We equip bomb disposal vehicles for police and army units, each to that unit's own kit list.
We need a tracked bomb disposal robot that goes up to a suspect object in place of a person, looks at it, grips it and takes it away.

1. Volume: 60 a year.
2. Mass: 40 kg at most, as two people lift it out of the van.
3. Size: it drives through a 620 mm gap and stows in our drawer, 1,000 x 620 x 560 mm.
4. Driving: at least 1.2 m/s on the flat, and up stairs of 35 degrees with 180 mm risers.
5. Lifting: 4 kg at 1.25 m from the arm's base, in any direction on level ground.
6. Gripping: objects up to 150 mm wide, with at least 100 N.
7. Sight: the operator sees the way ahead and the gripped object, and can look at things from 1.8 m above the floor.
8. Carrying: 700 N of kit, spread over the deck.
9. Supply: 24 V, three hours on a charge. Batteries change without opening the electronics.
10. Weather: IP65, with rain, mud and hosing down.
11. Safety: a stop control on the machine cuts all motion. Arm and grip must hold when power goes.
12. Our kit: we screw sensors on with M4 screws and need a sealed data socket. Our control station uses 2.4 GHz for video and 900 MHz for data.
13. Cost: below 45,000 euros a robot ex works, with at most 40,000 euros of tooling in all.
14. The maker has a general machine shop with assembly and electronics benches. It buys from the usual suppliers of castings, forgings, weldments, sheet work, extrusions, mouldings, rubber, composites, printed parts, gears and finishes.

# The design

**What the robot has to push, lift and resist**

My mass estimate comes to about 45 kg, so I size the drives for 49 kg with the object. On a 35 degree stair that pulls 49 x 9.81 x sin 35° = 276 N, or 138 N a track. The arm's worst case is 4 kg at full stretch.

**A riser higher than the wheel**

With cleats the track's radius is 98 mm, so a 180 mm riser stands well above the front axle. A fixed raised nose would need its axle some 80 mm higher, and would give the arm no support ahead. I use flippers: short tracked arms that swing on the front axle and reach 235.5 mm to their tip rollers.

They also stop the robot from tipping. With 4 kg stretched ahead, arm and object pull with about 120 N m round the front axle. The remaining 35 kg resist with at most 35 x 9.81 x 0.267 = 92 N m. Flippers flat on the ground move the support 227 mm forward, which changes this to about 90 against 170 N m.

If the whole robot stands on the flipper tips, they need 481 N x 0.2355 m = 113 N m. The worm gearmotor gives 33 x 43/17 = 83 N m before losses, enough to lift half the weight. Its clutch slips at 127 N m, so the flippers still hold if its setting is true within a tenth, which is to be tested.

**Three members on one axle**

The flipper tracks must run with the main ones. Motors outside would need at least the track gearhead's 50 mm a side, and the 620 mm gap leaves 35 mm beside a 550 mm robot. So three members share the axle: a 15 mm steel shaft for the flipper wheel, a 25 mm steel tube that swings the flipper, and a 40 mm aluminium hub for the main wheel. One long pinion of 17 teeth drives both wheels through equal gears of 48.

Each 250 W motor gives 5.5 x 48/17 = 15.5 N m before losses, and 40 at peak, against 138 N x 0.089 m = 12.3 N m on the stair. At 160 rpm, 44 belt teeth of 12.7 mm make 1.49 m/s.

**Hand and eye on one link**

A separate camera mast for 1.8 m would have to fold or telescope, by drives of its own, to fit the drawer. Instead, the third link carries the gripper near the second elbow and the camera head at its far end. Links of 592, 582 and 528 mm put the lens about 2.0 m up. Turned round, the same arm reaches 1.43 m to the fingertips.

**One worm joint, used three times**

A motor across the joint would be 154 mm long beside a drum 50 mm wide. I put it inside the arm tube, where it drives a 76 mm face gear through a worm, 51:1. Shoulder and elbows share all machined joint pieces, which serves the cost limit.

- Shoulder: 4 kg at 1.41 m is 55 N m, and the arm's estimated 10 kg adds about 70. The drive gives 160 N m, 220 at peak.
- First elbow: about 55 N m, against 80. The second needs less and has the same drive.
- Worm: it runs 24 mm off the joint's axis, so 220 N m push it with 9.2 kN. Two taper roller bearings take that, one for each direction.
- Output: four 5 mm dowels on a 50 mm circle carry 2.2 kN each, 112 MPa in shear. A crossed roller bearing of 60 x 76 x 8 mm carries the link.
- Tube: 50 x 2 mm 6061-T6, sawn from stock. At its turned end, 49.6 x 46.4 mm, the peak gives 78 MPa, against about 240 at yield. A 4.5 mm screw hole on the most stressed side can treble that at its edge, so fatigue there has to be worked out.

**Turning, gripping, looking**

The turret gives 47 N m, 70 at peak. On a 20 degree side slope the stretched arm pulls it round with 125 x sin 20° = 43 N m; on steeper ground the arm must be drawn in. Its crossed roller bearing has a 100 mm bore.

The wrist gives 9 N m, and 4 kg held 0.2 m off its axis need 7.8. In the gripper a screw pulls a nut with 1,300 N. At the worst opening, with the links swung out by 19.4 degrees, each pad gets 650 x 17/(90 x cos 19.4° x cos² 10°) = 134 N before friction. The fingers open to 170 mm.

The head's lift gives 6 N m against about 0.8. Pan and tilt, with 2 and 1 N m, move little more than friction.

**A hull of plates**

A casting needs a pattern and still has all its bearing seats to machine. A welded box warps and loses temper beside the welds. At 60 a year I mill 6061-T6 plates and screw them together. The price is many seams: floor and decks lie in rebates 2 mm deep at tail and nose, with sealant and rows of M3. Two 8 mm dowels a side line up the bearings of bulkhead and side plate.

Bare milled edges would cut whoever lifts the robot or changes a pack, so side plates and roller rails get a bevel of 0.3 mm round both faces. All other metal edges within a hand's reach are broken by hand before anodising or painting.

The hatch rests on a bar 10 x 8 mm over a span of 230 mm. With all 700 N spread along it, it sees 700 x 230/8 / 107 = 188 MPa, against about 240 at yield.

**What earns a tool**

The tooling limit leaves moulds for the pieces that repeat or can't be cut. The 240 main wheels a year are moulded over their hubs in glass-filled polypropylene, which takes up no water and keeps the belt's pitch. Treads are cured onto bought timing belts, so I need no cord winding. The head's window is drawn over a form. Battery cases, flipper frames and flipper wheels are sintered from PA12, which needs no draft or mould. Sheet-metal covers are laser-cut. Gears are hobbed and hardened.

**Power and leads**

Two packs of 25.2 V and 10 Ah sit outside the hull, inside the track loops. The stop button opens two contactors in series. Tracks, turret, shoulder, elbows and wrist have power-off brakes; flipper worm, grip screw and head worm hold by themselves.

Leads run through the turret, the 18 mm bores of the joint shafts and the tubes. The turret turns 180 degrees each way, so a free loop is enough. Wrist and head turn endlessly and have slip rings. Motors, bearings, cameras, radio and computer are bought.

**Assembly and service**

Drives go onto the floor first, then the concentric shafts from each side, the boards, the end walls and the decks with the turret. Side plates close the hull, and running gear and packs follow. The arm's joints are built on the bench and bolted on from the shoulder outward. Each arm joint's driver is plugged in under a cover with four screws. A pack comes off with six screws.

**Check against the brief**

1. 60 a year: the processes chosen suit it; the shop's hours have yet to be worked out.
2. 40 kg: missed, at an estimated 45 kg. Before release at least 45 - 40 = 5 kg must come off hull plates, final drives and arm, and a weighed parts list has to show where. A lighter hull holds the arm less well, and thinner parts bear less, so the tipping and strength sums must then be done again.
3. Gap: met, 550 mm. Drawer: about 890 x 550 x 500 mm estimated, to be tested.
4. Speed: met, 1.49 m/s. Stairs: the torque suffices; grip and balance are to be tested.
5. 4 kg at 1.25 m: met astern, with about 55 against 92 N m round the rear axle, and ahead with flippers down. Missed to the sides, where the computer stops at 1 m, and ahead with flippers raised, at 0.5 m. At these limits the computer asks the operator to turn the hull until the object lies ahead and then to lower the flippers, and until that is done it lets the arm move only within them, so that a gripped object can be drawn in and swung to the front. That takes room to turn, and has to be tested with 4 kg. The miss stays open until the buyer says whether this will do; if not, the robot needs fold-out side supports.
6. Grip: opening met, 170 mm. Force 134 N before friction, to be tested.
7. Sight: met, with four cameras and a lens height of 2.0 m.
8. 700 N: the hatch bar holds; sheet hatch and tracks are to be tested.
9. 24 V: met. Three hours: 504 Wh allow a mean of 168 W, to be tested. Battery change: met.
10. IP65: seals are provided at shafts and seams; to be tested with dust and water jets.
11. Stop: met, as the contactors cut all drives. Holding: brakes and self-locking drives are provided; their torque is to be tested with 4 kg at full reach.
12. Kit: met, with six holes for M4, a data socket and two antennas.
13. Cost: not costed; robot and tooling have to be priced against both limits before release. The shared joint, printed nylon and few moulds serve it.
14. Maker: met; the shop machines and assembles, and the usual suppliers do the rest.

Weak spots still open: the batteries' M4 screw heads have only 0.1 mm of room all round, so their holes must be widened. The main wheels have sharp inside corners, which invite cracks and need radii before the mould is cut. Thin slivers remain in knuckle, motor cartridge and elbow hub, and must be milled off or thickened. A face gear is bedded in retaining compound and comes off only with heat and long M5 screws, which push it off through the output shaft's threads for the link.

The gravest is the mass: the model still has the too heavy hull plates, final drives and arm.

design.py (build123d, millimetres) builds the pieces and their assembly, and ends with product, the parts list, where each made piece names the folder of its shop programs. Its other words: bodies: what moves as one, the first standing still; joins: how the copies of a body hold; joints: a tree, each at 0 in the pose drawn; loops: pins that close a linkage; couples: gears, screws, belts and cables; cables: drawn only; order: each copy with the way it comes from, and how far; show: about six seconds of the product at work; carries: the load of its use; yearly: how many are made in a year; spec: the ratings, loads, sizes and flows of such a product; drives: what moves each axis; tools: tool points with their payload. Part 1 of 5:

FILE: design.py
"""Tracked bomb disposal robot with flippers, a three-link arm, a gripper and a camera head."""
import math
from collections import defaultdict

from build123d import *


NOSE_UP = 5
LINK_1_RISE, LINK_2_RISE, LINK_3_DROP, FINGER_SWING = 29.8, 29.9, 30, 4

# ---- Running gear. Hull frame: x forward, y to the left, z up. Stations along an axle count from the middle plane.
AXLE_X, AXLE_Z, WHEELBASE = 265, 100, 533  # the wheelbase at which the main belt is taut
REAR_X = AXLE_X - WHEELBASE
WHEEL_R, RIM_R, RING_R, RING_T, NAVE_D = 88.25, 83.5, 73, 2.5, 51
SPOKES, SPOKE_T, NAVE_BORE, DRAFT = 22, 2.2, 45, 0.6
SPOKE_ARC = ((24.5, 0), (50, 2), (RING_R, -20))  # radius and angle of its root, middle and end
WHEEL_Y, FLIPPER_WHEEL_Y = (158.5, 215.5), (242.5, 272)
TRACK_Y, FLIPPER_TRACK_Y = (149, 225), (239, 275)
BAND_T, CLEAT_H, CLEATS, FLIPPER_CLEATS = 4, 6, 42, 22
GUIDE_H, GUIDE_W = 5, 9
TREAD_LINES, TREAD_LINE = (-13, 13), (1, 0.25)  # fine grooves along the band, wide and deep
# Each track is moulded onto a corded timing belt, section H of ISO 5296, and the wheels are its pulleys
WHEEL_TEETH, PITCH_LINE, BELT_BACK, BELT_PLAY = 2 * SPOKES, 0.7, 2, 0.5
BELT_TOOTH, WHEEL_GROOVE = (6.1, 4.4, 2.3), (6.8, 4.9, 2.6)  # wide end, narrow end, height
MAIN_BELT, FLIPPER_BELT = (128, 38.1), (67, 19.1)  # teeth and width
FLIPPER_GROOVE_Y = [sum(FLIPPER_TRACK_Y) / 2 + way * (FLIPPER_BELT[1] / 2 + BELT_PLAY) for way in (-1, 1)]
ROLLER_D, ROLLER_PITCH, ROLLER_COUNT, ROLLER_PIN = 25, 26.4, 15, 50
ROLLER_WAIST, ROLLER_WAIST_D, PIN_SEAT_D, PIN_SEAT = (9, 49), 19, 8.02, 5  # the waist clears the belt's teeth, and the pin's shoulder is let in
ROLLER_Z = AXLE_Z - WHEEL_R + ROLLER_D / 2
ROLLERS = [(ROLLER_PITCH * (k - (ROLLER_COUNT - 1) / 2), ROLLER_Z) for k in range(ROLLER_COUNT)]
IDLER_X, IDLER_Z, IDLER_SCREW_Z = (-152, 195), 184, (150, 137, 126)
RAIL_X, RAIL_Z, RAIL_T, RAIL_RAMP, RAIL_SUNK = 204, (18.75, 40), 12, (13, 8), 6
STUB_SCREWS, STUB_TRAVEL, STUB_FLANGE_D = [(x, z) for x in (-15, 15) for z in (-26.5, 26.5)], 12, 79  # track tensioner
JACK_X, JACK_T, JACK_LEVEL, JACK_SCREWS = 52.5, 9, 4, [(0, -11), (0, 11)]  # its jack block, ahead of the rear axle
NAVE_HEX, NAVE_HEX_Y = 41, (177, 197)  # flats on the hub that a main wheel is moulded over
INSERT_HEX = 24  # across flats, in the flipper wheel's nave
STUB_BEARING_Y = (WHEEL_Y[0], WHEEL_Y[1] - 9)
FLIPPER_L, TIP_R, TIP_TRAVEL, TIP_JACK = 235.5, 26, 5, (212, 238)  # the length at which the flipper belt is taut; its jack screw
FLIPPER_PLATE_Y, FLIPPER_FRAME_Y = (233, 241), (241, 272)
FLIPPER_SCREWS = [(106, -33), (106, 33), (193, -14), (193, 14)]
PANEL = ((93, 47), (203, 18))  # distance from the axle and half width at both ends
TIP_BEARING_Y, TIP_NUT_Y = (242.5, 262.5), 236
FLIPPER_DROP = NOSE_UP + math.degrees(math.asin((WHEEL_R - TIP_R + WHEELBASE * math.sin(math.radians(NOSE_UP))) / FLIPPER_L))

# ---- Hull
HULL_Y, SIDE_T = 136, 10
SIDE_Y = HULL_Y + SIDE_T
TAIL_X, NOSE_X, STEP_X = (-318, -300), (316, 330), (130, 138)
FLOOR_Z, FLOOR_SKIN, REAR_DECK_Z, FRONT_DECK_Z, SIDE_TOP = (31, 39), 3, (97, 105), (150, 160), 168
HULL_CORNER, EDGE_BREAK = 12, 0.3  # the bevel keeps side plates and rails from cutting hands
FLOOR_TOP, FLOOR_RIB, FLOOR_RIBS_X, FLOOR_RIBS_Y = FLOOR_Z[0] + FLOOR_SKIN, (4, 4), (-242, -193, -94, -48), (-65, 0, 65)  # a grid of ribs, wide and high, under the electronics
RAIL_SCREWS, RAIL_LUG = [(way * k * ROLLER_PITCH, ROLLER_Z) for way, ks in ((-1, (6.5, 4.5, 2.5, 0.5)), (1, (0.5, 2.5, 4.5, 6.5))) for k in ks], (15, 19)  # each rail hangs on lugs of its side plate: width and lower edge
FLOOR_SCREWS = [(x, 35) for x in (-285, -225, -172, -92, -13, 66, 119, 172, 235, 300)]
# Floor and decks lie in rebates of tail and nose, and a row of M3 draws each cross seam shut on its sealant
SEAM_REBATE, SEAM_GRIP, SEAM_BOSS = 2, 7, (9, 8)  # depth of the rebates, of a screw in its thread, and length and width of the metal round it
DECK_X, SEAM_HEAD_X = (TAIL_X[1] - SEAM_REBATE, NOSE_X[0] + SEAM_REBATE), (-307, 321)
FLOOR_SEAM_Y, DECK_SEAM_Y = range(-114, 115, 38), range(-105, 106, 42)
FLOOR_SEAM, REAR_DECK_SEAM, FRONT_DECK_SEAM = ([(y, sum(z) / 2) for y in row] for row, z in ((FLOOR_SEAM_Y, FLOOR_Z), (DECK_SEAM_Y, REAR_DECK_Z), (DECK_SEAM_Y, FRONT_DECK_Z)))
STEP_SEAM, STEP_HEAD_Z = [(sum(STEP_X) / 2, y) for y in DECK_SEAM_Y], (REAR_DECK_Z[1] - 5, FRONT_DECK_Z[0] + 5)
REAR_DECK_SCREWS = [(x, 101) for x in (-190, -130, -60, 37, 120)]
FRONT_DECK_SCREWS = [(x, 155) for x in (146, 216, 307)]
TAIL_SCREWS, NOSE_SCREWS, STEP_SCREWS = [(-308, 50), (-308, 90)], [(323, 55), (323, 135)], [(134, 116), (134, 139)]
SIDE_SCREWS = FLOOR_SCREWS + REAR_DECK_SCREWS + FRONT_DECK_SCREWS + TAIL_SCREWS + NOSE_SCREWS + STEP_SCREWS
SIDE_POCKETS = [(x0, x1, z0, z1) for x0, x1 in ((8, 40), (46, 78), (84, 124)) for z0, z1 in ((107, 132), (137, 162))] + [
    (144, 185, 103, 148), (-140, 2, 107, 155), (-140, -98, 52, 95), (-66, -4, 52, 95), (-95, -69, 79, 95), (0, 38, 44, 95), (-206, -144, 43, 95), (-236, -210, 43, 80), (-236, -210, 120, 163),
    (-206, -161, 107, 163), (176, 194, 43, 98), (199, 233, 80, 102), (204, 233, 106, 129), (226, 312, 132, 148), (234, 284, 43, 69), (297, 317, 55, 128),
    (-298, -240, 43, 62), (-284, -240, 138, 162), (-298, -237, 82, 94), (-302, -237, 107, 119)]
SIDE_WINDOW, PAYLOAD_HOLES = (-198, -170, 144, 157), [(x, 163) for x in (2, 43, 81)]
BAY_COVER, BAY_WINDOW = (44, 172, 41, 98), (57, 159, 52, 87)
BAY_SCREWS = [(x, z) for x in (51, 89, 127, 165) for z in (46.5, 92.5)] + [(165, 69.5)]
HATCH, HATCH_T, GASKET_T = (-260, 126, -131, 131), 2, 1
HATCH_RIM, HATCH_FOAM, HATCH_REBATE, CROSSBAR_X = (9, 16), 3, 2, (-72, -62)  # the foam lies between both rim widths and is squeezed by a third
HATCH_SCREWS = [(x, y) for x in range(-230, 91, 64) for y in (-126, 126)] + [(x, y) for x in (-255, 121) for y in (-108, -36, 36, 108)]
STOP_BUTTON = (-281, -90)  # on the rear deck
TAIL_FITTINGS = {"switch": (-44, 80), "charge": (84, 62), "data": (112, 62), "vent": (45, 55)}
ANTENNAS = (((100, 88), 100), ((-74, 88), 140))  # seat on the tail, length of the whip
NOSE_CAMERA, NOSE_LAMPS = (0, 108), [(-34, 108), (34, 108)]
BATTERY_X, BATTERY_Z, BATTERY_T, BATTERY_WALL = (-140, -2), (41, 155), 74, 2.5
BATTERY_LUGS, BATTERY_FEET, BATTERY_PLUG = [(-116, 161), (-35, 161)], [(x, 46) for x in range(-128, -13, 38)], (-82, 63)
BATTERY_FOOT_SUNK, INSERTS, INSERT_SUNK = 5, {4: (6, 6), 5: (8, 7.5)}, 0.2  # the packs' screws go into steel inserts: outer thread and length; those in the hull's wall are blind
BATTERY_RUNNERS, RUNNER_Z = (-4 * ROLLER_PITCH, -ROLLER_PITCH), 37.5  # they carry the pack over rollers and rail to its socket
CELL_PITCH, CELL_ROWS, CELL_CENTRE = 18.4, (7, 4), (-71, 113)  # 7S4P of 18650 cells
HANDLE_AT, HANDLE_SPLAY, HANDLE_Z, HANDLE_D, HANDLE_WALL, HANDLE_BEND, HANDLE_L = (177, 135), 11, 79, 20, 2.5, 40, 192
HANDLE_SEAT, HANDLE_PIN_Z, FOOT_HALF, GRIP_D, GRIP_L = 4, 16, 15, 30, 136
FOOT_SCREWS = [(-18, -15), (18, -15)]

# ---- Electronics on the floor: centre and half spacing of the screws
BOARD_T = 1.6
POWER_PLUGS = {"left battery": (20, 62), "right battery": (20, -62), "left track": (53, 42), "right track": (53, -42), "arm": (53, 22), "hull": (53, -22),
               "computer": (-52, -14), "radio": (-42, -14), "lamps": (-42, -6), "switch": (-52, 18), "charge": (-54, 36), "stop": (-2, 45), "monitor": (-2, -45)}
# The joint driver's plugs lie flat: where the lead leaves each, and which way. The triple driver's are all on the face toward its cover, and only its power plug lies flat.
JOINT_PLUGS = {"power 1": (-8.5, 0, 0), "bus 1": (0, -11.5, 90), "power 2": (27.5, 2, 0), "motor": (27.5, 16, 0), "bus 2": (-12.5, 30.5, 90), "signal": (0.2, 30.5, 90), "encoder": (-28.5, -14, 180)}
TRIPLE_PLUGS = {"power": (14.9, 12.2), "bus": (1.5, 12.5), "camera": (-10.5, 12.5), "zoom": (11.4, -12.5), "onward": (-6, -13), "motor 1": (-19, 0), "motor 2": (6, 0), "motor 3": (26, 0)}
PLUG_PEGS, PEG_BACK = {"power 1": (-2.35, 2.35), "power 2": (-2.35, 2.35), "motor": (0,)}, 12.15  # Micro-Fit 3.0 headers
POWER_BOARD, JOINT_BOARD, TRIPLE_BOARD = (120, 140), (54, 58), (60, 34)
POWER_HOLES, JOINT_HOLES, TRIPLE_HOLES = (55, 65), (23, 25), (26, 13)
PLUG_H, BRIDGE_AT, GAP_PAD = 2.8, (0, 16), (14, 12, 4)  # height of a flat plug's lead; the joint driver's bridge and its heat pad
MODULES = {"power": ((-212, 0), POWER_HOLES), "computer": ((-94, 52), (46, 31)), "radio": ((-94, -52), (46, 31)),
           "left drive": ((0, 95), (21, 28)), "right drive": ((0, -95), (21, 28)), "turret": ((0, 30), JOINT_HOLES[::-1]), "flipper": ((0, -30), JOINT_HOLES[::-1])}
MODULE_TURNS, MODULE_HEIGHTS = {"turret": 90, "flipper": -90}, {"computer": 26, "radio": 18, "drive": 20}
SPACER_H = 4  # under the power board, whose pins so clear the floor's ribs, and under the head's driver

# ---- Final drives: module and teeth
DRIVE_M, PINION_TEETH, TRACK_TEETH, FLIPPER_TEETH, BACKLASH = 2, 17, 48, 43, 0.05
TRACK_MOTOR_ANGLE = 218
BULKHEAD_X, BULKHEAD_Y = (180, 314), (86, 96)
BULKHEAD_SCREWS = (188, 250, 306)
SIDE_DOWELS, SIDE_DOWEL_D, SIDE_DOWEL_Y = [(292, 45), (216, 137)], 8, 87  # they keep the bearings of bulkhead and side plate in line
PINION_JOURNAL, PINION_KEY_Y, GEAR_WEB, NAVE_SEAT_D = 20, 114, 4.5, 36.5
INNER_GEAR_Y, FLIPPER_GEAR_Y, HUB_GEAR_Y = (98, 107), (110, 121), (124.5, 134.5)
SHAFT_D, TUBE_D, HUB_D = 15, 25, 40
INNER_HEX, TUBE_HEX, HUB_HEX = (17, 13), (27, 21), (41, 32)  # across flats, at the gear and at the outer end
TRACK_MOTOR_SCREWS = [(x, z) for x in (-17, 17) for z in (-17, 17)]
FLIPPER_MOTOR_SCREWS = [(x, y) for x in (-22, 22) for y in (-17, 17)]
READER_SCREWS = 7  # half spacing

# ---- Turret and shoulder
TURRET_X, SHOULDER_Z = 247, 230
TURRET_M, TURRET_TEETH, TURRET_MOTOR_ANGLE, TURRET_GEAR_Z = 1.5, 84, 52, (141, 149)
TURRET_BEARING, TURRET_BORE, TURRET_PLATE_D, TURRET_PLATE_Z = (100, 116, 8), 80, 150, (165, 177)
TURRET_SHOULDER_D, TURRET_SEAL_D = 104, 106  # gear and plate bear on the bearing's inner ring only
TURRET_MOUNT_Z, TURRET_POSTS, TURRET_DOWELS, TURRET_HEX = (131, 136), [(15, -19), (15, 19), (-18, 19)], [(15, -27), (-26, 19)], 9
TURRET_BUSH, TURRET_BUSH_Z, TURRET_PINION_BEARING = (15, 17, 6), 133.2, (15, 24, 5)  # the pinion runs in the motor's mount and in the deck, and the gearhead only turns it
BRACKET_Y, BRACKET_R, BRACKET_FLANGE_T, BRACKET_FILLET = (-54, -30), 45, 9, 5.5
BRACKET_SCREWS, BRACKET_DOWELS = [(way * x, y) for way in (-1, 1) for x, y in ((56.5, -37), (26, -63))], [(-36, -42), (36, -42)]  # in its flange
BRACKET_COVER_T, BRACKET_COVER_SCREWS = 3, [(-16, 35), (16, 35), (-37, -37), (37, -37)]
CAMERA_BOX_X, CAMERA_BOX_W, CAMERA_BOX_H, BEZEL_T, BEZEL_STEP = (-20, 50), 71, 48, 6, 3.5  # the bezel's lower corners are stepped back to that thickness
CAMERA_BOX_SCREWS, BEZEL_SCREWS = [(x, z) for x in (-8, 30) for z in (-17, 17)], [(y, z) for y in (-31, 31) for z in (-19.5, 19.5)]
CAMERA_BOX_LEAD = (5, -5)
VISOR_T, VISOR_L, VISOR_ANGLE = 1.5, 17, 45

# ---- Arm. Joint frame: z along the axis toward the output, x toward the tube.
LINK_1, LINK_2, LINK_3 = 592, 582, 528
DRUM_R, DRUM_Z, DRUM_COVER_T, TUBE_OFFSET = 50, 25, 6, 24
ARM_TUBE_D, MAST_D, TUBE_WALL = 50, 35, 2
TUBE_SKIM = 0.4  # turned off the drawn tube's diameter, or bored out of it, where it fits
NECK_X, SOCKET_X, SOCKET_D, TUBE_START = 54, 80, 56, 57
CLAMP_SCREWS, TUBE_PIN_X = [(64, -6.5), (74, -6.5)], 69
CARTRIDGE_X, CARTRIDGE_TAIL_D, MOTOR_FLANGE_X, CARTRIDGE_PINS = (41, 125), 46.35, (72, 80), [(48, -20), (48, 20)]
THRUST_PIN_D, THRUST_PIN_END = 5, -0.5
WORM_BEARING, WORM_BEARING_X, WORM_NUT_X, CABLE_FLAT, CABLE_SLOT = (12, 32, 10.75), (41.5, 55.25), 66, 17.5, 16
JOINT_BEARING, OUTPUT_Z, OUTPUT_D, OUTPUT_BORE, OUTPUT_PCD = (60, 76, 8), 30, 64, 18, 38
OUTPUT_PILOT, OUTPUT_DOWEL_PCD, OUTPUT_DOWEL_Z, OUTPUT_SHIM = (24, 1.8), 50, 12, 0.2  # four dowels of 5 carry the torque from the face gear into the next link
PILOT_SEAT_D = OUTPUT_PILOT[0] + 0.03
LINK_PIN_D = 5.03  # reamed slip fit of a link on its 5 mm dowels
GEAR_PIN_D = 5.2  # the face gear is centred by its bore alone, and the dowels are bedded in these holes
WORM_RATIO, FACE_GEAR_D, GEAR_ROOM_D, WORM_D, WORM_HEX, MOTOR_PCD = 51, 76, 77.5, 16, 7, 28
NOSE_BUSH, PILLOW_X, WORM_TIP_BEARING = (24, 27, 10), (-15, -5), (8, 12, 10)  # second bearings of output shaft and worm, in the diaphragm
WORM_TIP_SEAT = WORM_TIP_BEARING[1] - 0.03  # R6, for a drawn cup in light metal
DIAPHRAGM_Z, DIAPHRAGM_R, DIAPHRAGM_FLAT, JOINT_BOARD_Z = (-15, -10), 47, 39, -18.5  # the driver's pins end 1.9 short of the diaphragm
READER_AT, READER_LEAD = (-24, 0), (-33.5, 0)
LINK_2_Y, ELBOW_FLANGE_D, ELBOW_FLANGE_X, ELBOW_SPIGOT = 63, 65, (60, 66, 72), 50

# ---- Third link. Its frame: x toward the fingers, origin in the middle of the gripper box.
BOX_X, BOX_W, BOX_H, BOX_CORNER, BOX_AXIS = (-64, 60), 76, 46, 4, (33, 15)
BOX_POCKET = (68, 40, 13)
BOX_SCREWS = [(y, z) for y in (-33, 33) for z in (-18, 18)]
ADAPTER_T, LEDGE_T, LEDGE_W = 8, 4, 12
ADAPTER_SCREWS, LEDGE_SCREWS = [(-45, -11), (-45, 11)], [(x, 31) for x in (0, 44)]
GEAR_CASE_X, FRONT_CAP_X, REAR_CAP_X, MAST_SOCKET_X = (60, 77), (77, 89.5), -72, -96
SPINDLE_Y, WRIST_TEETH, WRIST_GEAR_X = 6, 36, (70.5, 76.5)  # module 1
WRIST_CENTRES = (WRIST_TEETH + PINION_TEETH) / 2
WRIST_BUSH, WRIST_BUSH_X, FRONT_CAP_DOWELS = (10, 12, 6), (63.2, FRONT_CAP_X[0]), [(32.5, 0), (-12, 18)]  # the pinion runs in gear case and front cap, and the gearhead only turns it
HOLDER_X, TRIPLE_BOARD_X, SLIP_RING_D, BOX_LEAD = (-26, -18), -36, 12.5, (BOX_AXIS[0], 12)
HOOD, HOOD_H = (-15, 35, -24, 12), 31  # housing of the gripper camera
HOOD_SCREWS = [(x, y) for x in (-10, 18) for y in (-19.5, 7.5)]
GUARD_SCREWS = [(-40, 4), (26, 4)]
MAST_Y, MAST_Z, MAST_CLAMP_SCREWS = 0, -2.5, [(-90, 20.5), (-81, 20.5)]
HOLDER_SCREW, MOTOR_STAY, TOOL_HOLES = (-22, -12), (6, 0), [(-50, 15), (0, 15)]  # the blind holes locate a clamp-on tool
PALM_HUB_X, PALM_X, PALM_Z, WINDOW_X = (90.5, 103), 149, 18.5, (104, 138)
OUTER_PIVOT, INNER_PIVOT, NUT_PIN_Y, FINGER_LINK, FINGER_L = (121, 24), (143, 12), 7, 90, 83
FINGER_RANGE, LINK_Z, CLEVIS_Z, PAD_T = (-3.7, 62.5), 24, 6.2, 4  # from pads that are squeezed by 0.6 each to 170 between them
PIVOT_LOCKS_Z, PIVOT_WALL = (-10, 10), 6  # set screws lock the pins of each outer link
PAD_FACE, PAD_START, JAW_T, SPUR_SCREWS = -14.8, 33, 5, [(46, 13), (65, 13)]

# ---- Head. Lift frame: z along the axis to the left, x down the third tube, y toward that tube.
LIFT_OFFSET, LIFT_R, LIFT_RATIO, LIFT_M = 22, 23, 40, 0.8
LIFT_WORM_D, LIFT_WHEEL_D, LIFT_WORM_PLAY = 2 * LIFT_OFFSET - (LIFT_RATIO - 2) * LIFT_M, (LIFT_RATIO + 3) * LIFT_M, 0.6  # over the tips
LIFT_SPIGOT_X, LIFT_BEARING_X, LIFT_BUSH_X, LIFT_SCREWS, LIFT_CAP_SCREW = (24, 50), 33, -11, [(30, 0)], (0, -14)
JOURNAL_D, JOURNAL_SEAL_Z, LIFT_FAR_Z = 14, 5.8, 9.5  # the knuckle's journal in the strut, and the lift shaft's bearing beside it
SLEEVE_X, SLEEVE_D, SLEEVE_BLOCK, SLEEVE_PORT, SLEEVE_SCREW = (92, 148), 44, (2, 33), (126, LIFT_OFFSET), (143, 0)
KNUCKLE_Z, NECK_TOP, STRUT_Z, STRUT_FLUTE = (18.5, 49.5), 28, (50.5, 68), ((36, 12), (76, 16), 12)
STRUT_SCREWS = [(x, y) for x in (99, 141) for y in (8, 27)]
STRUT_COVER_SCREWS = [(-16, -6), (22, 1), (110, 6), (130, 6)]
HEAD_OUTLINE = ((-67, 48, 4), (-24, 38, 10), (46, 38, 6), (46, 130, 8), (-20, 130, 10), (-67, 120, 4))
HEAD_ROOM = ((-64, 71, 7), (-40, 45, 7), (-34, 44, 7), (43, 44, 14), (43, 127, 16), (0, 127, 7), (-40, 121.8, 7), (-64, 97, 7))
HEAD_SCREWS = [(-63, 62), (-63, 106), (-52, 48.5), (-52, 119.5), (-24, 41.2), (-20, 127.1), (41, 43), (40.5, 124.5)]
HEAD_Y, HEAD_PLATE_T, HEAD_WEB_Y = 42, 4, (-24, -21)
# The window is a roof of two flats round the tilt axis, with a dome whose centre is where that axis meets the lens's: at every tilt the camera looks squarely through a sphere
WINDOW_T, WINDOW_R, WINDOW_RISE, WINDOW_SKIRT, DOME_R, LENS_Y = 2, 34, 30, 5, 39, 6  # it faces 30 degrees up, and is trimmed 5 behind the axis
WINDOW_GAP, GLUE_GAP, WINDOW_LEDGE, WINDOW_OPENING = 0.5, 0.2, 3, (40, -7, 63.5)  # at its edges and under it; the opening's width, back and lower edge
PAN_BEARING_Z, PAN_GEAR_Z, PAN_BRACKET_Z, PAN_BRACKET_SCREWS, CRADLE_SCREW_Y = 32, (49.5, 55.5), (58, 66), [(-31, 62), (-22, 62)], -16
TILT_AT, TILT_SCREWS, HEAD_BOARD_AT = (HEAD_OUTLINE[3][0] - WINDOW_R, HEAD_OUTLINE[3][1] - WINDOW_R), [(-11, -20), (11, -20), (0, 18)], (-25, 87)

# ---- Screws: pitch, clearance hole, cap head (across, high), key
SCREW = {2.5: (0.45, 2.9, 4.5, 2.5, 2), 3: (0.5, 3.4, 5.5, 3, 2.5), 4: (0.7, 4.5, 7, 4, 3), 5: (0.8, 5.5, 8.5, 5, 4), 6: (1, 6.6, 10, 6, 5), 8: (1.25, 9, 13, 8, 6)}
FINE_PITCH, LEAD_IN = 1, 0.5
NIP = 0.15  # by which a crossed roller ring stands proud of what its clamp is screwed to
SLIP, TIGHT, SNUG = 0.1, 0.02, 0.01  # play of hardened and of bonded bores; interference of large and of small bearing seats
# Journals in bearings are k5, and seats of bushes and of crossed roller rings H7; they are drawn at their nominal size
DOWEL_HOLE, DOWEL_SLIP = 4 - TIGHT, 4.05
BUSH_PLAY = 0.03  # off a pinion's ground journal
ORIGIN, CUT = [(0, 0)], Mode.SUBTRACT


def polar(r, angle, centre=(0, 0)):
    return centre[0] + r * math.cos(math.radians(angle)), centre[1] + r * math.sin(math.radians(angle))


def circle_of(pcd, count, start=0, centre=(0, 0)):
    return [polar(pcd / 2, start + 360 * k / count, centre) for k in range(count)]


def corners_of(half, centre=(0, 0)):
    return [(centre[0] + a * half[0], centre[1] + b * half[1]) for a in (-1, 1) for b in (-1, 1)]


def shifted(points, centre, turn=0):
    return [polar(math.hypot(*p), math.degrees(math.atan2(p[1], p[0])) + turn, centre) for p in points]


TRACK_MOTOR_AT = polar(DRIVE_M * (TRACK_TEETH + PINION_TEETH) / 2, TRACK_MOTOR_ANGLE, (AXLE_X, AXLE_Z))
CROSS_SHAFT_AT = (AXLE_X - DRIVE_M * (FLIPPER_TEETH + PINION_TEETH) / 2, AXLE_Z)
CROSS_READER_AT = (CROSS_SHAFT_AT[0], AXLE_Z + 22)
TURRET_MOTOR_AT = polar(TURRET_M * (TURRET_TEETH + PINION_TEETH) / 2, TURRET_MOTOR_ANGLE, (TURRET_X, 0))
TURRET_SCREWS = [polar(45, a) for a in (-20, 25, 70, 110, 155, 200)]
TURRET_RING_SCREWS = circle_of(127, 8, 22.5)
RETAINER_SCREWS, DRUM_COVER_SCREWS, JOINT_MOTOR_SCREWS = circle_of(85, 6), circle_of(70, 4, 15), circle_of(MOTOR_PCD, 4, 45)
MOTOR_FLANGE_SCREWS = [(0, sum(MOTOR_FLANGE_X) / 2 - 0.5)]
DIAPHRAGM_SCREWS = [polar(43.2, a) for a in (75, 150, 225, 310)]
OUTPUT_SCREWS, FACE_GEAR_SCREWS = circle_of(OUTPUT_PCD, 6), circle_of(OUTPUT_PCD, 6, 30)
OUTPUT_DOWELS = circle_of(OUTPUT_DOWEL_PCD, 4, 45)
ELBOW_FLANGE_SCREWS, PAN_SCREWS = circle_of(58, 6, 30), circle_of(50, 4, 45)
HANDLE_FEET = {side: shifted([(-x * side, y) for x, y in FOOT_SCREWS], (HANDLE_AT[0], side * HANDLE_AT[1]), 90 - 90 * side - side * HANDLE_SPLAY) for side in (-1, 1)}


# ======== Features. Points across an axis are (y, z) for X, (x, z) for Y and (x, y) for Z.
def spot(point, axis, level):
    a, b = point
    return Vector({"X": (level, a, b), "Y": (a, level, b), "Z": (a, b, level)}[axis[-1]])


def toward(side):
    return spot((0, 0), side, -1 if side[0] == "-" else 1)


def outward(side):
    return "+Y" if side > 0 else "-Y"


def outline(*corners):
    """A face through corners (a, b) or (a, b, radius)."""
    ends = []
    for before, here, after in zip(corners[-1:] + corners[:-1], corners, corners[1:] + corners[:1]):
        p, r = Vector(here[:2]), here[2] if len(here) > 2 else 0
        u, v = (Vector(before[:2]) - p).normalized(), (Vector(after[:2]) - p).normalized()
        half = math.radians(u.get_angle(v)) / 2
        ends.append((p + u * (r / math.tan(half)), p + (u + v).normalized() * (r / math.sin(half) - r), p + v * (r / math.tan(half))) if r else (p, None, p))
    edges = []
    for (start, middle, end), following in zip(ends, ends[1:] + ends[:1]):
        if middle is not None:
            edges.append(Edge.make_three_point_arc(start, middle, end))
        if (following[0] - end).length > 1e-6:
            edges.append(Edge.make_line(end, following[0]))
    face = Face(Wire(edges))
    return face if face.normal_at().Z > 0 else -face


def rectangle(a0, a1, b0, b1, r=0):
    return outline((a0, b0, r), (a1, b0, r), (a1, b1, r), (a0, b1, r))


def round_face(d, centre=(0, 0)):
    return Face(Wire.make_circle(d / 2, Plane((*centre, 0))))


def slot_face(a, b, width):
    angle, length = math.degrees(math.atan2(b[1] - a[1], b[0] - a[0])), math.dist(a, b)
    return Pos(*a) * Rot(0, 0, angle) * rectangle(-width / 2, length + width / 2, -width / 2, width / 2, width / 2)


def hexagon(flats):
    return outline(*circle_of(flats / math.cos(math.pi / 6), 6))


def blended(shape, r):
    """An outline with its inside corners rounded, as a cutter leaves them."""
    face = shape.face()
    return face.fillet_2d(r, [v for v in face.vertices() if (face & round_face(0.2, (v.X, v.Y))).area > 0.56 * math.pi * 0.1 ** 2])


def belt_runs(circles, grow=0):
    """Arcs and straights of a band round circles (x, y, r), which are listed anticlockwise."""
    normals = [math.degrees(math.atan2(b[1] - a[1], b[0] - a[0]) - math.acos((a[2] - b[2]) / math.dist(a[:2], b[:2]))) for a, b in zip(circles, circles[1:] + circles[:1])]
    edges = []
    for k, (here, after) in enumerate(zip(circles, circles[1:] + circles[:1])):
        start, sweep = normals[k - 1], (normals[k] - normals[k - 1]) % 360
        edges.append(Edge.make_three_point_arc(*(polar(here[2] + grow, start + sweep * f, here) for f in (0, 0.5, 1))))
        edges.append(Edge.make_line(polar(here[2] + grow, normals[k], here), polar(after[2] + grow, normals[k], after)))
    return edges


def hull_of(*circles, grow=0):
    return Face(Wire(belt_runs(circles, grow)))


def prism(faces, low, high, axis="Z", mode=Mode.ADD):
    plane = {"X": Plane.YZ.offset(low), "Y": Plane.XZ.offset(-low), "Z": Plane.XY.offset(low)}[axis]
    extrude([plane * f for shape in (faces if isinstance(faces, list) else [faces]) for f in shape.faces()], high - low, dir=toward(axis), mode=mode)


def boss(d, low, high, points=ORIGIN, axis="Z"):
    prism([round_face(d, p) for p in points], low, high, axis)


def bore(d, low, high, points=ORIGIN, axis="Z"):
    prism([round_face(d, p) for p in points], low, high, axis, CUT)


def section(corners):
    """Half section through corners (diameter, z) or (diameter, z, chamfer)."""
    points = []
    for before, here, after in zip(corners[-1:] + corners[:-1], corners, corners[1:] + corners[:1]):
        p = Vector(here[0] / 2, here[1])
        points += [tuple(p + (Vector(q[0] / 2, q[1]) - p).normalized() * here[2])[:2] for q in (before, after)] if len(here) > 2 else [(p.X, p.Y)]
    return Plane.XZ * outline(*points)


def turned(*corners):
    revolve(section(corners), axis=Axis.Z)


def sink(steps, side, face, points):
    """Holes of steps (diameter, depth), from the face at that level on that side."""
    cutter = Solid.revolve(section(((0, 0), *((d, -depth) for d, depth in steps), (0, -steps[-1][1]))), 360, Axis.Z)
    add([Plane(spot(p, side, face), z_dir=toward(side)) * cutter for p in points], mode=CUT)


def seat(d, depth, side, face, points=ORIGIN):
    sink([(d + 2 * LEAD_IN, 0), (d, LEAD_IN), (d, depth)], side, face, points)


def tapped(m, depth, side, face, points):
    pitch = SCREW[m][0]
    sink([(m, 0), (m, depth), (m - pitch, depth), (m - pitch, depth + 2 * pitch)], side, face, points)


def countersunk(m, depth, side, face, points):
    sink([(2.24 * m, 0), (SCREW[m][1], (2.24 * m - SCREW[m][1]) / 2), (SCREW[m][1], depth)], side, face, points)


def counterbored(m, depth, sunk, side, face, points):
    head = SCREW[m][2] + 0.5
    sink([(head, 0), (head, sunk), (SCREW[m][1], sunk), (SCREW[m][1], depth)], side, face, points)


def gear_face(module, teeth):
    """Involute spur gear of 20 degrees, a tooth on the x axis."""
    pitch_r, involute = module * teeth / 2, lambda a: math.tan(a) - a
    base, root, tip = pitch_r * math.cos(math.radians(20)), pitch_r - 1.25 * module, pitch_r + module
    half = lambda r: math.degrees((math.pi * module / 2 - BACKLASH * module) / (2 * pitch_r) + involute(math.radians(20)) - involute(math.acos(min(base / r, 1))))
    low, edges = max(base, root), []
    for centre in (360 * k / teeth for k in range(teeth)):
        for way in (-1, 1):
            edges.append(Edge.make_three_point_arc(*(polar(r, centre + way * half(r)) for r in (low, (low + tip) / 2, tip))))
            if low > root:
                edges.append(Edge.make_line(polar(root, centre + way * half(low)), polar(low, centre + way * half(low))))
        edges.append(Edge.make_three_point_arc(*(polar(tip, centre + way * half(tip)) for way in (-1, 0, 1))))
        edges.append(Edge.make_line(polar(root, centre + half(low)), polar(root, centre + 360 / teeth - half(low))))
    return Face(Wire(edges))


def cut_teeth(module, teeth, low, high):
    prism(round_face(module * (teeth + 4)) - gear_face(module, teeth), low, high, mode=CUT)


def cut_flats(flats, low, high):
    prism(round_face(2 * flats) - hexagon(flats), low, high, mode=CUT)


def d_face(d, grow=0):
    """Section of a motor shaft with one flat, which looks along x."""
    return round_face(d + grow) - rectangle(d / 2 - d / 12 + grow / 2, d, -d, d)


def output_seat(side, face, centre=(0, 0)):
    """What a link has on the face that lies on a joint's output shaft."""
    seat(PILOT_SEAT_D, OUTPUT_PILOT[1] + 0.2, side, face, [centre])
    seat(LINK_PIN_D, 4.7, side, face, shifted(OUTPUT_DOWELS, centre))


def break_edges(plate):
    """Bevels a plate's outline on both faces, before anything is cut into it."""
    chamfer(plate.faces().filter_by(Axis.Z).edges(), EDGE_BREAK)


def handed(part, plane):
    with BuildPart() as other:
        add(mirror(part, about=plane, mode=Mode.PRIVATE))
    return other.part


# ======== Hull
def edge_threads(points):
    for side in ("+Y", "-Y"):
        tapped(4, 11.5, side, toward(side).Y * HULL_Y, points)


def seam_threads(side, face, points):
    tapped(3, SEAM_GRIP + 1, side, face, points)


def head_notches(points, way, low, high):
    """Room for the heads of a seam's screws, open toward the rounded edge below (-1) or above them."""
    prism([slot_face((y, z), (y, z + way * HULL_CORNER), SCREW[3][2] + 1) for y, z in points], low, high, "X", CUT)


def make_right_side_plate():
    (width, edge), (across, length) = RAIL_LUG, INSERTS[4]
    lugs = [(x + way * width / 2, z, r) for x, _ in RAIL_SCREWS for way, z, r in ((-1, FLOOR_Z[0], 5.5), (-1, edge, 4), (1, edge, 4), (1, FLOOR_Z[0], 5.5))]
    with BuildPart() as plate:
        prism(outline((TAIL_X[0], FLOOR_Z[0], HULL_CORNER), *lugs, (NOSE_X[1], FLOOR_Z[0], HULL_CORNER), (NOSE_X[1], FRONT_DECK_Z[1], HULL_CORNER),
                      (150, FRONT_DECK_Z[1], 9), (138, SIDE_TOP, 6), (TAIL_X[0], SIDE_TOP, 50)), 0, SIDE_T)
        break_edges(plate)
        prism([rectangle(*pocket, 5.5) for pocket in SIDE_POCKETS], 2, SIDE_T, mode=CUT)
        prism(rectangle(*BAY_WINDOW, 8), 0, SIDE_T, mode=CUT)
        prism(rectangle(*SIDE_WINDOW, 5.5), 0, SIDE_T, mode=CUT)
        bore(47, 0, SIDE_T, [(AXLE_X, AXLE_Z)])
        seat(52 - TIGHT, 6, "-Z", 0, [(AXLE_X, AXLE_Z)])
        seat(32 - TIGHT, 7, "-Z", 0, [TRACK_MOTOR_AT])
        bore(27, 0, 7.6, [TRACK_MOTOR_AT])
        seat(SIDE_DOWEL_D + TIGHT, 6.5, "-Z", 0, SIDE_DOWELS)
        countersunk(4, SIDE_T, "+Z", SIDE_T, SIDE_SCREWS)
        bore(SCREW[4][1], 0, SIDE_T, PAYLOAD_HOLES)
        bore(5, 0, SIDE_T, shifted(STUB_SCREWS, (REAR_X, AXLE_Z)) + RAIL_SCREWS)
        bore(4, 0, SIDE_T, [(x, z) for x in IDLER_X for z in IDLER_SCREW_Z] + shifted(JACK_SCREWS, (REAR_X + JACK_X, AXLE_Z)))
        bore(INSERTS[5][0], 0, SIDE_T, BATTERY_LUGS)
        core, deep = across - SCREW[across][0], INSERT_SUNK + length + 0.1
        sink([(across, 0), (across, deep), (core, deep), (core, deep + 1.6)], "+Z", SIDE_T, BATTERY_FEET)
        tapped(3, 7, "+Z", SIDE_T, BAY_SCREWS)
        bore(20, 0, SIDE_T, [BATTERY_PLUG])
    return plate.part


def make_left_side_plate():
    return handed(make_right_side_plate(), Plane.XY)


def make_floor_plate():
    (wide, high), (length, width), plan = FLOOR_RIB, SEAM_BOSS, rectangle(*DECK_X, -HULL_Y, HULL_Y)
    posts = [p for centre, half in MODULES.values() for p in corners_of(half, centre)]
    fields = [rectangle(TAIL_X[1] + length, -144, -121, 121, 9), rectangle(-136, 36, -114, 114, 9)]
    ribs = [rectangle(x - wide / 2, x + wide / 2, -HULL_Y, HULL_Y) for x in FLOOR_RIBS_X] + [rectangle(*DECK_X, y - wide / 2, y + wide / 2) for y in FLOOR_RIBS_Y]
    pads = [round_face(7, (x, y)) if abs(y) > 7 else slot_face((x, -y), (x, y), 7) for x, y in posts]
    bosses = [rectangle(NOSE_X[0] - length, DECK_X[1], y - width / 2, y + width / 2, 3) for y in FLOOR_SEAM_Y[1:-1]]
    corners = [rectangle(NOSE_X[0] - length, DECK_X[1], *sorted((y - math.copysign(width / 2, y), math.copysign(HULL_Y, y))), 3) for y in (FLOOR_SEAM_Y[0], FLOOR_SEAM_Y[-1])]
    with BuildPart() as floor:
        prism(plan, *FLOOR_Z)
        prism(fields, FLOOR_TOP + high, FLOOR_Z[1], mode=CUT)
        prism(plan - blended((plan - fields + ribs + pads).faces().sort_by(SortBy.AREA)[-1], 3.2), FLOOR_TOP, FLOOR_Z[1], mode=CUT)
        prism(plan - blended(plan - outline((40, -121, 9), (NOSE_X[0] - 1.5, -121), (NOSE_X[0] - 1.5, 121), (40, 121, 9)) + bosses + corners, 3.2), FLOOR_TOP, FLOOR_Z[1], mode=CUT)
        boss(7, FLOOR_TOP, FLOOR_Z[1], posts)
        tapped(3, 5.3, "+Z", FLOOR_Z[1], posts)
        countersunk(4, FLOOR_SKIN, "-Z", FLOOR_Z[0], DRIVE_FLOOR_SCREWS)
        edge_threads(FLOOR_SCREWS)
        for side, x in zip(("-X", "+X"), DECK_X):
            seam_threads(side, x, FLOOR_SEAM)
    return floor.part


DRIVE_FLOOR_SCREWS = [(x, side * sum(BULKHEAD_Y) / 2) for x in BULKHEAD_SCREWS for side in (-1, 1)] + shifted(FLIPPER_MOTOR_SCREWS, (CROSS_SHAFT_AT[0], 0))
DRIVE_DECK_SCREWS = [(x, side * sum(BULKHEAD_Y) / 2) for x in BULKHEAD_SCREWS[::2] for side in (-1, 1)]


def make_tail_wall():
    with BuildPart() as wall:
        prism(outline((TAIL_X[0], FLOOR_Z[0], HULL_CORNER), (TAIL_X[1], FLOOR_Z[0]), (TAIL_X[1], REAR_DECK_Z[1]), (TAIL_X[0], REAR_DECK_Z[1], 4)), -HULL_Y, HULL_Y, "Y")
        prism([rectangle(-HULL_Y, HULL_Y, *z) for z in (FLOOR_Z, REAR_DECK_Z)], DECK_X[0], TAIL_X[1], "X", CUT)
        prism(rectangle(-121, 121, FLOOR_Z[1] + 3, REAR_DECK_Z[0] - 2, 9), TAIL_X[0] + 4, TAIL_X[1], "X", CUT)
        counterbored(3, TAIL_X[1] - TAIL_X[0], SEAM_HEAD_X[0] - TAIL_X[0], "-X", TAIL_X[0], REAR_DECK_SEAM)
        head_notches(FLOOR_SEAM, -1, TAIL_X[0], SEAM_HEAD_X[0])
        bore(SCREW[3][1], *TAIL_X, FLOOR_SEAM, "X")
        bore(16, *TAIL_X, [TAIL_FITTINGS[name] for name in ("switch", "charge", "data")], "X")
        bore(12, *TAIL_X, [TAIL_FITTINGS["vent"]] + [at for at, _ in ANTENNAS], "X")
        edge_threads(TAIL_SCREWS)
    return wall.part


def make_nose_wall():
    with BuildPart() as wall:
        prism(outline((NOSE_X[0], FLOOR_Z[0]), (NOSE_X[1], FLOOR_Z[0], HULL_CORNER), (NOSE_X[1], FRONT_DECK_Z[1], HULL_CORNER), (NOSE_X[0], FRONT_DECK_Z[1])), -HULL_Y, HULL_Y, "Y")
        prism([rectangle(-HULL_Y, HULL_Y, *z) for z in (FLOOR_Z, FRONT_DECK_Z)], NOSE_X[0], DECK_X[1], "X", CUT)
        prism(rectangle(-120, 120, FLOOR_Z[1] + 3, FRONT_DECK_Z[0] - 3, 9), NOSE_X[0], NOSE_X[1] - 3, "X", CUT)
        for points, way in ((FLOOR_SEAM, -1), (FRONT_DECK_SEAM, 1)):
            head_notches(points, way, SEAM_HEAD_X[1], NOSE_X[1])
            bore(SCREW[3][1], *NOSE_X, points, "X")
        bore(16, *NOSE_X, [NOSE_CAMERA], "X")
        bore(12, *NOSE_X, NOSE_LAMPS, "X")
        edge_threads(NOSE_SCREWS)
    return wall.part


def make_step_wall():
    with BuildPart() as wall:
        prism(rectangle(-HULL_Y, HULL_Y, REAR_DECK_Z[1], FRONT_DECK_Z[0]), *STEP_X, "X")
        half = SEAM_BOSS[1] / 2
        prism([rectangle(a + half, b - half, REAR_DECK_Z[1] + 4, FRONT_DECK_Z[0] - 4, 6.5) for a, b in zip(DECK_SEAM_Y, DECK_SEAM_Y[1:])], STEP_X[0] + 2.5, STEP_X[1], "X", CUT)
        edge_threads(STEP_SCREWS)
        seam_threads("-Z", REAR_DECK_Z[1], STEP_SEAM)
        seam_threads("+Z", FRONT_DECK_Z[0], STEP_SEAM)
    return wall.part


def inside_hatch(rim):
    return rectangle(HATCH[0] + rim, HATCH[1] - rim, HATCH[2] + rim, HATCH[3] - rim, 25 - rim)


def foam_face():
    return inside_hatch(HATCH_RIM[0]) - inside_hatch(HATCH_RIM[1])


def make_rear_deck():
    (low, top), rim = REAR_DECK_Z, HATCH_RIM[1]
    with BuildPart() as deck:
        prism(rectangle(DECK_X[0], STEP_X[1], -HULL_Y, HULL_Y), low, top)
        prism([rectangle(*span, HATCH[2] + rim, HATCH[3] - rim, 25 - rim) for span in ((HATCH[0] + rim, CROSSBAR_X[0]), (CROSSBAR_X[1], HATCH[1] - rim))], low, top, mode=CUT)
        prism(foam_face(), top - HATCH_REBATE, top, mode=CUT)
        prism(rectangle(TAIL_X[1] + SEAM_BOSS[0], HATCH[0] - 1, -72, 128, 9), low, top - 3, mode=CUT)
        bore(16, low, top, [STOP_BUTTON])
        tapped(3, 5, "+Z", top, HATCH_SCREWS)
        edge_threads(REAR_DECK_SCREWS)
        seam_threads("-X", DECK_X[0], REAR_DECK_SEAM)
        counterbored(3, top - low, STEP_HEAD_Z[0] - low, "-Z", low, STEP_SEAM)
    return deck.part


def make_hatch():
    with BuildPart() as hatch:
        prism(rectangle(*HATCH, 8), 0, HATCH_T)
        bore(SCREW[3][1], 0, HATCH_T, HATCH_SCREWS)
    return hatch.part


def make_hatch_gasket():  # closed cell foam
    with BuildPart() as gasket:
        prism(foam_face(), 0, HATCH_FOAM)
    return gasket.part


def make_front_deck():
    low, top = FRONT_DECK_Z
    with BuildPart() as deck:
        prism(rectangle(STEP_X[0], DECK_X[1], -HULL_Y, HULL_Y), low, top)
        prism([rectangle(141, 172, -104, 104, 9), rectangle(178, 204, 58, 82, 7), rectangle(178, 204, -82, -58, 7), rectangle(288, 306, -82, -58, 7)], low, top - 3, mode=CUT)
        prism([rectangle(228, 298, *sorted((side * 97, side * 150)), 7) for side in (-1, 1)], low, top - 4, mode=CUT)
        bore(110, low, top, [(TURRET_X, 0)])
        seat(TURRET_BEARING[1], TURRET_BEARING[2], "+Z", top, [(TURRET_X, 0)])
        bore(3, low, top, shifted(TURRET_RING_SCREWS, (TURRET_X, 0)))
        bore(5, low, top, HANDLE_FEET[-1] + HANDLE_FEET[1])
        tapped(4, 7, "-Z", low, shifted(TURRET_POSTS, TURRET_MOTOR_AT))
        bore(3 + SNUG, low, low + 5.5, shifted(TURRET_DOWELS, TURRET_MOTOR_AT))
        _, outside, width = TURRET_PINION_BEARING
        seat(outside - SNUG, width, "-Z", low, [TURRET_MOTOR_AT])
        bore(outside - 4, low, low + width + 0.6, [TURRET_MOTOR_AT])
        countersunk(4, top - low, "+Z", top, DRIVE_DECK_SCREWS)
        edge_threads(FRONT_DECK_SCREWS)
        seam_threads("+X", DECK_X[1], FRONT_DECK_SEAM)
        counterbored(3, top - low, top - STEP_HEAD_Z[1], "+Z", top, STEP_SEAM)
    return deck.part


def make_bay_cover():
    with BuildPart() as cover:
        prism(rectangle(*BAY_COVER, 5), 0, HATCH_T)
        bore(SCREW[3][1], 0, HATCH_T, BAY_SCREWS)
    return cover.part


def make_bay_gasket():
    with BuildPart() as gasket:
        prism(rectangle(*BAY_COVER, 5) - rectangle(*BAY_WINDOW, 8), 0, GASKET_T)
        bore(SCREW[3][1], 0, GASKET_T, BAY_SCREWS)
    return gasket.part

def make_right_bulkhead():
    thick = BULKHEAD_Y[1] - BULKHEAD_Y[0]
    with BuildPart() as wall:
        prism(rectangle(*BULKHEAD_X, FLOOR_TOP, FRONT_DECK_Z[0], 2), 0, thick)
        prism([rectangle(246, 306, 54, 80, 7), rectangle(226, 298, 121, 142, 7), rectangle(285, 307, 87, 114, 7)], 0, thick, mode=CUT)
        bore(23, 0, thick, [(AXLE_X, AXLE_Z)])
        seat(28 - TIGHT, 7, "+Z", thick, [(AXLE_X, AXLE_Z)])
        bore(24, thick - 0.2, thick, [CROSS_SHAFT_AT])
        seat(17, thick, "+Z", thick - 0.2, [CROSS_SHAFT_AT])
        seat(SIDE_DOWEL_D - TIGHT, thick, "+Z", thick, SIDE_DOWELS)
        seat(22, thick, "-Z", 0, [TRACK_MOTOR_AT])
        countersunk(4, thick, "+Z", thick, shifted(TRACK_MOTOR_SCREWS, TRACK_MOTOR_AT))
        bore(2.5, 0, thick, [(CROSS_READER_AT[0] + way * READER_SCREWS, CROSS_READER_AT[1]) for way in (-1, 1)])
        tapped(4, 8.5, "-Y", FLOOR_TOP, [(x, thick / 2) for x in BULKHEAD_SCREWS])
        tapped(4, 11.5, "+Y", FRONT_DECK_Z[0], [(x, thick / 2) for x in BULKHEAD_SCREWS[::2]])
    return wall.part


def make_left_bulkhead():
    return handed(make_right_bulkhead(), Plane.XY)


def make_handle():
    with BuildPart() as handle:
        with BuildLine(Plane.XZ) as path:
            FilletPolyline((0, HANDLE_SEAT), (0, HANDLE_Z), (-HANDLE_L, HANDLE_Z), radius=HANDLE_BEND)
        with BuildSketch(Plane.XY.offset(HANDLE_SEAT)):
            Circle(HANDLE_D / 2)
            Circle(HANDLE_D / 2 - HANDLE_WALL, mode=CUT)
        sweep(path=path.line)
        bore(SCREW[4][1], -HANDLE_D, HANDLE_D, [(0, HANDLE_PIN_Z)], "X")
    return handle.part


def make_handle_foot():
    with BuildPart() as foot:
        prism(outline((-25, -22, 5), (25, -22, 5), (25, -6, 5), (11, 13, 7), (-11, 13, 7), (-25, -6, 5)), 0, 6)
        prism(rectangle(-FOOT_HALF, FOOT_HALF, -13, 13, 10), 0, 26)
        seat(HANDLE_D + 0.2, 26 - HANDLE_SEAT, "+Z", 26)
        bore(SCREW[5][1], 0, 6, FOOT_SCREWS)
        bore(SCREW[4][1], -FOOT_HALF, 0, [(0, HANDLE_PIN_Z)], "X")
        bore(4, 0, FOOT_HALF, [(0, HANDLE_PIN_Z)], "X")
    return foot.part


def make_handle_grip():
    with BuildPart() as grip:
        turned((HANDLE_D, 0), (GRIP_D, 0), (GRIP_D, GRIP_L), (HANDLE_D, GRIP_L))
    return grip.part


def make_right_battery_case():
    (x0, x1), (z0, z1), wall = BATTERY_X, BATTERY_Z, BATTERY_WALL
    with BuildPart() as case:
        prism(rectangle(x0 - 24, x1, z0, z1, 4), BATTERY_T - 20, BATTERY_T)
        chamfer(case.faces().sort_by(Axis.Z)[-1].edges(), 1.5)
        prism(rectangle(x0, x1, z0, z1, 4), wall, BATTERY_T - 20)
        prism([outline((x - 22, z1 - 1), (x + 22, z1 - 1), (x, z + 8, 7)) for x, z in BATTERY_LUGS], wall, BATTERY_T - 3)
        prism(rectangle(x0 + wall, x1 - wall, z0 + wall, z1 - wall, 2), wall, BATTERY_T - wall - 1, mode=CUT)
        prism(rectangle(x0 - 21, x0 - 1, z0 + 8, z1 - 8, 3), BATTERY_T - 20, BATTERY_T - 4, mode=CUT)
        boss(9, wall, BATTERY_T - 2, BATTERY_FEET)
        for x in BATTERY_RUNNERS:
            prism(outline((z0 + 1, RAIL_T + 1), (z0, RAIL_T + 1), (RUNNER_Z, RAIL_T + 8), (RUNNER_Z, BATTERY_T - 8), (z0 + 1, BATTERY_T - 4)), x - 6, x + 6, "X")
        prism([rectangle(x - 1.5, x + 1.5, z0, z1) for x in (x0 + 2, -57)], BATTERY_T - 1.5, BATTERY_T, mode=CUT)
        prism([rectangle(x0 - 19, x0 - 5, z, z + 2) for z in (138, 142, 146)] + [rectangle(x, x + 2, 58, 72) for x in (-17, -13, -9)], BATTERY_T - 1, BATTERY_T, mode=CUT)
        prism(rectangle(-96, -60, z0, z0 + 5), BATTERY_T - 1.5, BATTERY_T, mode=CUT)
        prism(rectangle(-98, -70, 62, 132, 2), BATTERY_T - 0.8, BATTERY_T, mode=CUT)
        counterbored(5, BATTERY_T, 1, "+Z", BATTERY_T - 3, BATTERY_LUGS)
        sink([(7.2, 0), (7.2, BATTERY_FOOT_SUNK), (SCREW[4][1], BATTERY_FOOT_SUNK), (SCREW[4][1], BATTERY_T)], "+Z", BATTERY_T, BATTERY_FEET)
    return case.part


def make_left_battery_case():
    return handed(make_right_battery_case(), Plane.XY)


def make_battery_lid():
    with BuildPart() as lid:
        prism([rectangle(*BATTERY_X, *BATTERY_Z, 4)] + [outline((x - 22, BATTERY_Z[1] - 1), (x + 22, BATTERY_Z[1] - 1), (x, z + 8, 7)) for x, z in BATTERY_LUGS], 0, BATTERY_WALL)
        bore(SCREW[5][1], 0, BATTERY_WALL, BATTERY_LUGS)
        bore(SCREW[4][1], 0, BATTERY_WALL, BATTERY_FEET)
        bore(14.2, 0, BATTERY_WALL, [BATTERY_PLUG])
    return lid.part


# ======== Wheels, rollers and tracks
def spoked_face():
    """Nave, curved spokes and double rim."""
    root, middle, end = (polar(*p) for p in SPOKE_ARC)
    arc = Edge.make_three_point_arc(root, middle, end)
    flanks = [[arc @ f + (arc @ f - arc.arc_center).normalized() * way * SPOKE_T / 2 for f in (0, 0.5, 1)] for way in (-1, 1)]
    spoke = Face(Wire([Edge.make_three_point_arc(*f) for f in flanks] + [Edge.make_line(flanks[0][k], flanks[1][k]) for k in (0, 2)]))
    with BuildSketch() as wheel:
        for outer, inner in ((WHEEL_R, RIM_R), (RING_R + RING_T / 2, RING_R - RING_T / 2)):
            Circle(outer)
            Circle(inner, mode=CUT)
        Circle(NAVE_D / 2)
        with PolarLocations(0, SPOKES):
            add(spoke if spoke.normal_at().Z > 0 else -spoke)
        with PolarLocations((RING_R + RIM_R + 1) / 2, SPOKES, SPOKE_ARC[2][1]):
            Rectangle(RIM_R + 1 - RING_R, SPOKE_T)
    return wheel.sketch


def tooth_face(wide, narrow, high):
    """A belt's tooth or a wheel's groove, which points along -y from the origin."""
    return outline((-wide / 2, 0.5), (-wide / 2, 0), (-narrow / 2, -high), (narrow / 2, -high), (wide / 2, 0), (wide / 2, 0.5))


def wheel_grooves():
    return [Rot(0, 0, 360 * k / WHEEL_TEETH - 90) * Pos(0, WHEEL_R) * tooth_face(*WHEEL_GROOVE) for k in range(WHEEL_TEETH)]


def make_track_wheel():
    half, middle = (WHEEL_Y[1] - WHEEL_Y[0]) / 2, Plane.XY.offset(sum(WHEEL_Y) / 2)
    tread = round_face(2 * WHEEL_R) - wheel_grooves()
    windows = (round_face(2 * RIM_R + 1) - spoked_face()).faces()
    with BuildPart() as wheel:
        extrude(middle * tread.face(), half, taper=DRAFT)
        mirror(about=middle)
        cores = extrude([Plane.XY.offset(WHEEL_Y[0]) * window for window in windows], half, taper=DRAFT, mode=Mode.PRIVATE)
        add([cores, mirror(cores, about=middle, mode=Mode.PRIVATE)], mode=CUT)
        bore(NAVE_BORE, *WHEEL_Y)
        prism(round_face(NAVE_BORE) - hexagon(NAVE_HEX), *NAVE_HEX_Y)
    return wheel.part


def nave_socket():
    return hexagon(HUB_HEX[1] + 0.05) & round_face(NAVE_SEAT_D + 0.05)


def make_wheel_hub():
    """At the rear it holds two bearings, and at the front its hexagon sits on the drive hub."""
    (low, top), d, lands = WHEEL_Y, 37 - TIGHT, (WHEEL_Y[0] + 7, STUB_BEARING_Y[1])
    with BuildPart() as hub:
        turned((d, low, 0.5), (NAVE_BORE, low), (NAVE_BORE, top), (d, top, 0.5), (d, lands[1]), (HUB_HEX[1] - 0.5, lands[1]), (HUB_HEX[1] - 0.5, lands[0]), (d, lands[0]))
        prism(nave_socket(), *lands, mode=CUT)
        cut_flats(NAVE_HEX, *NAVE_HEX_Y)
    return hub.part


def make_flipper_wheel():
    with BuildPart() as wheel:
        prism(spoked_face(), *FLIPPER_WHEEL_Y)
        prism(wheel_grooves(), *FLIPPER_GROOVE_Y, mode=CUT)
        prism(hexagon(INSERT_HEX + 0.3), *FLIPPER_WHEEL_Y, mode=CUT)
        bore(36.4, FLIPPER_WHEEL_Y[1] - 4, FLIPPER_WHEEL_Y[1])
    return wheel.part


def make_wheel_insert():
    with BuildPart() as insert:
        prism(hexagon(INSERT_HEX) - hexagon(INNER_HEX[1] + 0.05), FLIPPER_WHEEL_Y[0], FLIPPER_WHEEL_Y[1] - 4)
    return insert.part


def make_hub_cap():
    with BuildPart() as cap:
        turned((SCREW[6][1], 0), (36, 0, 0.5), (36, 7, 1), (29, 7, 0.5), (29, 3), (SCREW[6][1], 3))
    return cap.part


def along_band(circles, grow, count, start_angle, face):
    """Copies of a face at even steps along a band; the first stands on the first circle at start_angle. Its y points outward."""
    runs, pitch_runs = belt_runs(circles, grow), belt_runs(circles, PITCH_LINE)
    lengths, first = [e.length for e in pitch_runs], runs[0] @ 0
    start = math.radians((start_angle - math.degrees(math.atan2(first.Y - circles[0][1], first.X - circles[0][0]))) % 360) * (circles[0][2] + PITCH_LINE)
    faces = []
    for k in range(count):
        s, i = (start + k * sum(lengths) / count) % sum(lengths), 0
        while s > lengths[i]:
            s, i = s - lengths[i], i + 1
        way = runs[i] % (s / lengths[i])
        faces.append(Pos(runs[i] @ (s / lengths[i])) * Rot(0, 0, math.degrees(math.atan2(way.Y, way.X)) + 180) * face)
    return faces


MAIN_BAND = ((REAR_X, AXLE_Z, WHEEL_R), (AXLE_X, AXLE_Z, WHEEL_R), *((x, IDLER_Z, ROLLER_D / 2) for x in IDLER_X[::-1]))
FLIPPER_BAND = ((FLIPPER_L, 0, TIP_R), (0, 0, WHEEL_R))


def belt_back(circles):
    return hull_of(*circles, grow=BELT_BACK) - hull_of(*circles)


def timing_belt(circles, teeth, width, groove_angle):
    """The first circle is the driving wheel, which has a groove at that angle."""
    with BuildPart() as belt:
        with BuildSketch(mode=Mode.PRIVATE) as toothed:
            add(belt_back(circles))
            add(along_band(circles, 0, teeth, groove_angle, tooth_face(*BELT_TOOTH)))
        prism(toothed.sketch, -width / 2, width / 2)
    return belt.part


def make_main_belt():
    return timing_belt(MAIN_BAND[1:] + MAIN_BAND[:1], *MAIN_BELT, TRACK_MOTOR_ANGLE + 180)


def make_flipper_belt():
    return timing_belt(FLIPPER_BAND[::-1], *FLIPPER_BELT, TRACK_MOTOR_ANGLE + FLIPPER_DROP)


def guide_teeth(root=1):
    """Sections of both rows in turn, from that height in the band: one row stands beside the belt's teeth, the other beside its gaps."""
    half = 1.8 + (GUIDE_H + root) / 8
    return along_band(MAIN_BAND[1:] + MAIN_BAND[:1], 0, 2 * MAIN_BELT[0], TRACK_MOTOR_ANGLE + 180, outline((-half, root), (-1.8, -GUIDE_H), (1.8, -GUIDE_H), (half, root)))


def make_main_track():
    half, (wide, deep) = (TRACK_Y[1] - TRACK_Y[0]) / 2, TREAD_LINE
    with BuildPart() as track:
        prism(hull_of(*MAIN_BAND, grow=BAND_T) - hull_of(*MAIN_BAND), -half, half)
        for z in TREAD_LINES:
            prism(hull_of(*MAIN_BAND, grow=BAND_T + 1) - hull_of(*MAIN_BAND, grow=BAND_T - deep), z - wide / 2, z + wide / 2, mode=CUT)
        prism(along_band(MAIN_BAND, BAND_T, CLEATS, -90 - NOSE_UP, outline((-4.5, -1.5), (4.5, -1.5), (1.7, CLEAT_H), (-1.7, CLEAT_H))), -half, half)
        prism(belt_back(MAIN_BAND), -MAIN_BELT[1] / 2, MAIN_BELT[1] / 2, mode=CUT)
        prism(guide_teeth()[::2], -half, GUIDE_W - half)
        prism(guide_teeth()[1::2], half - GUIDE_W, half)
    return track.part
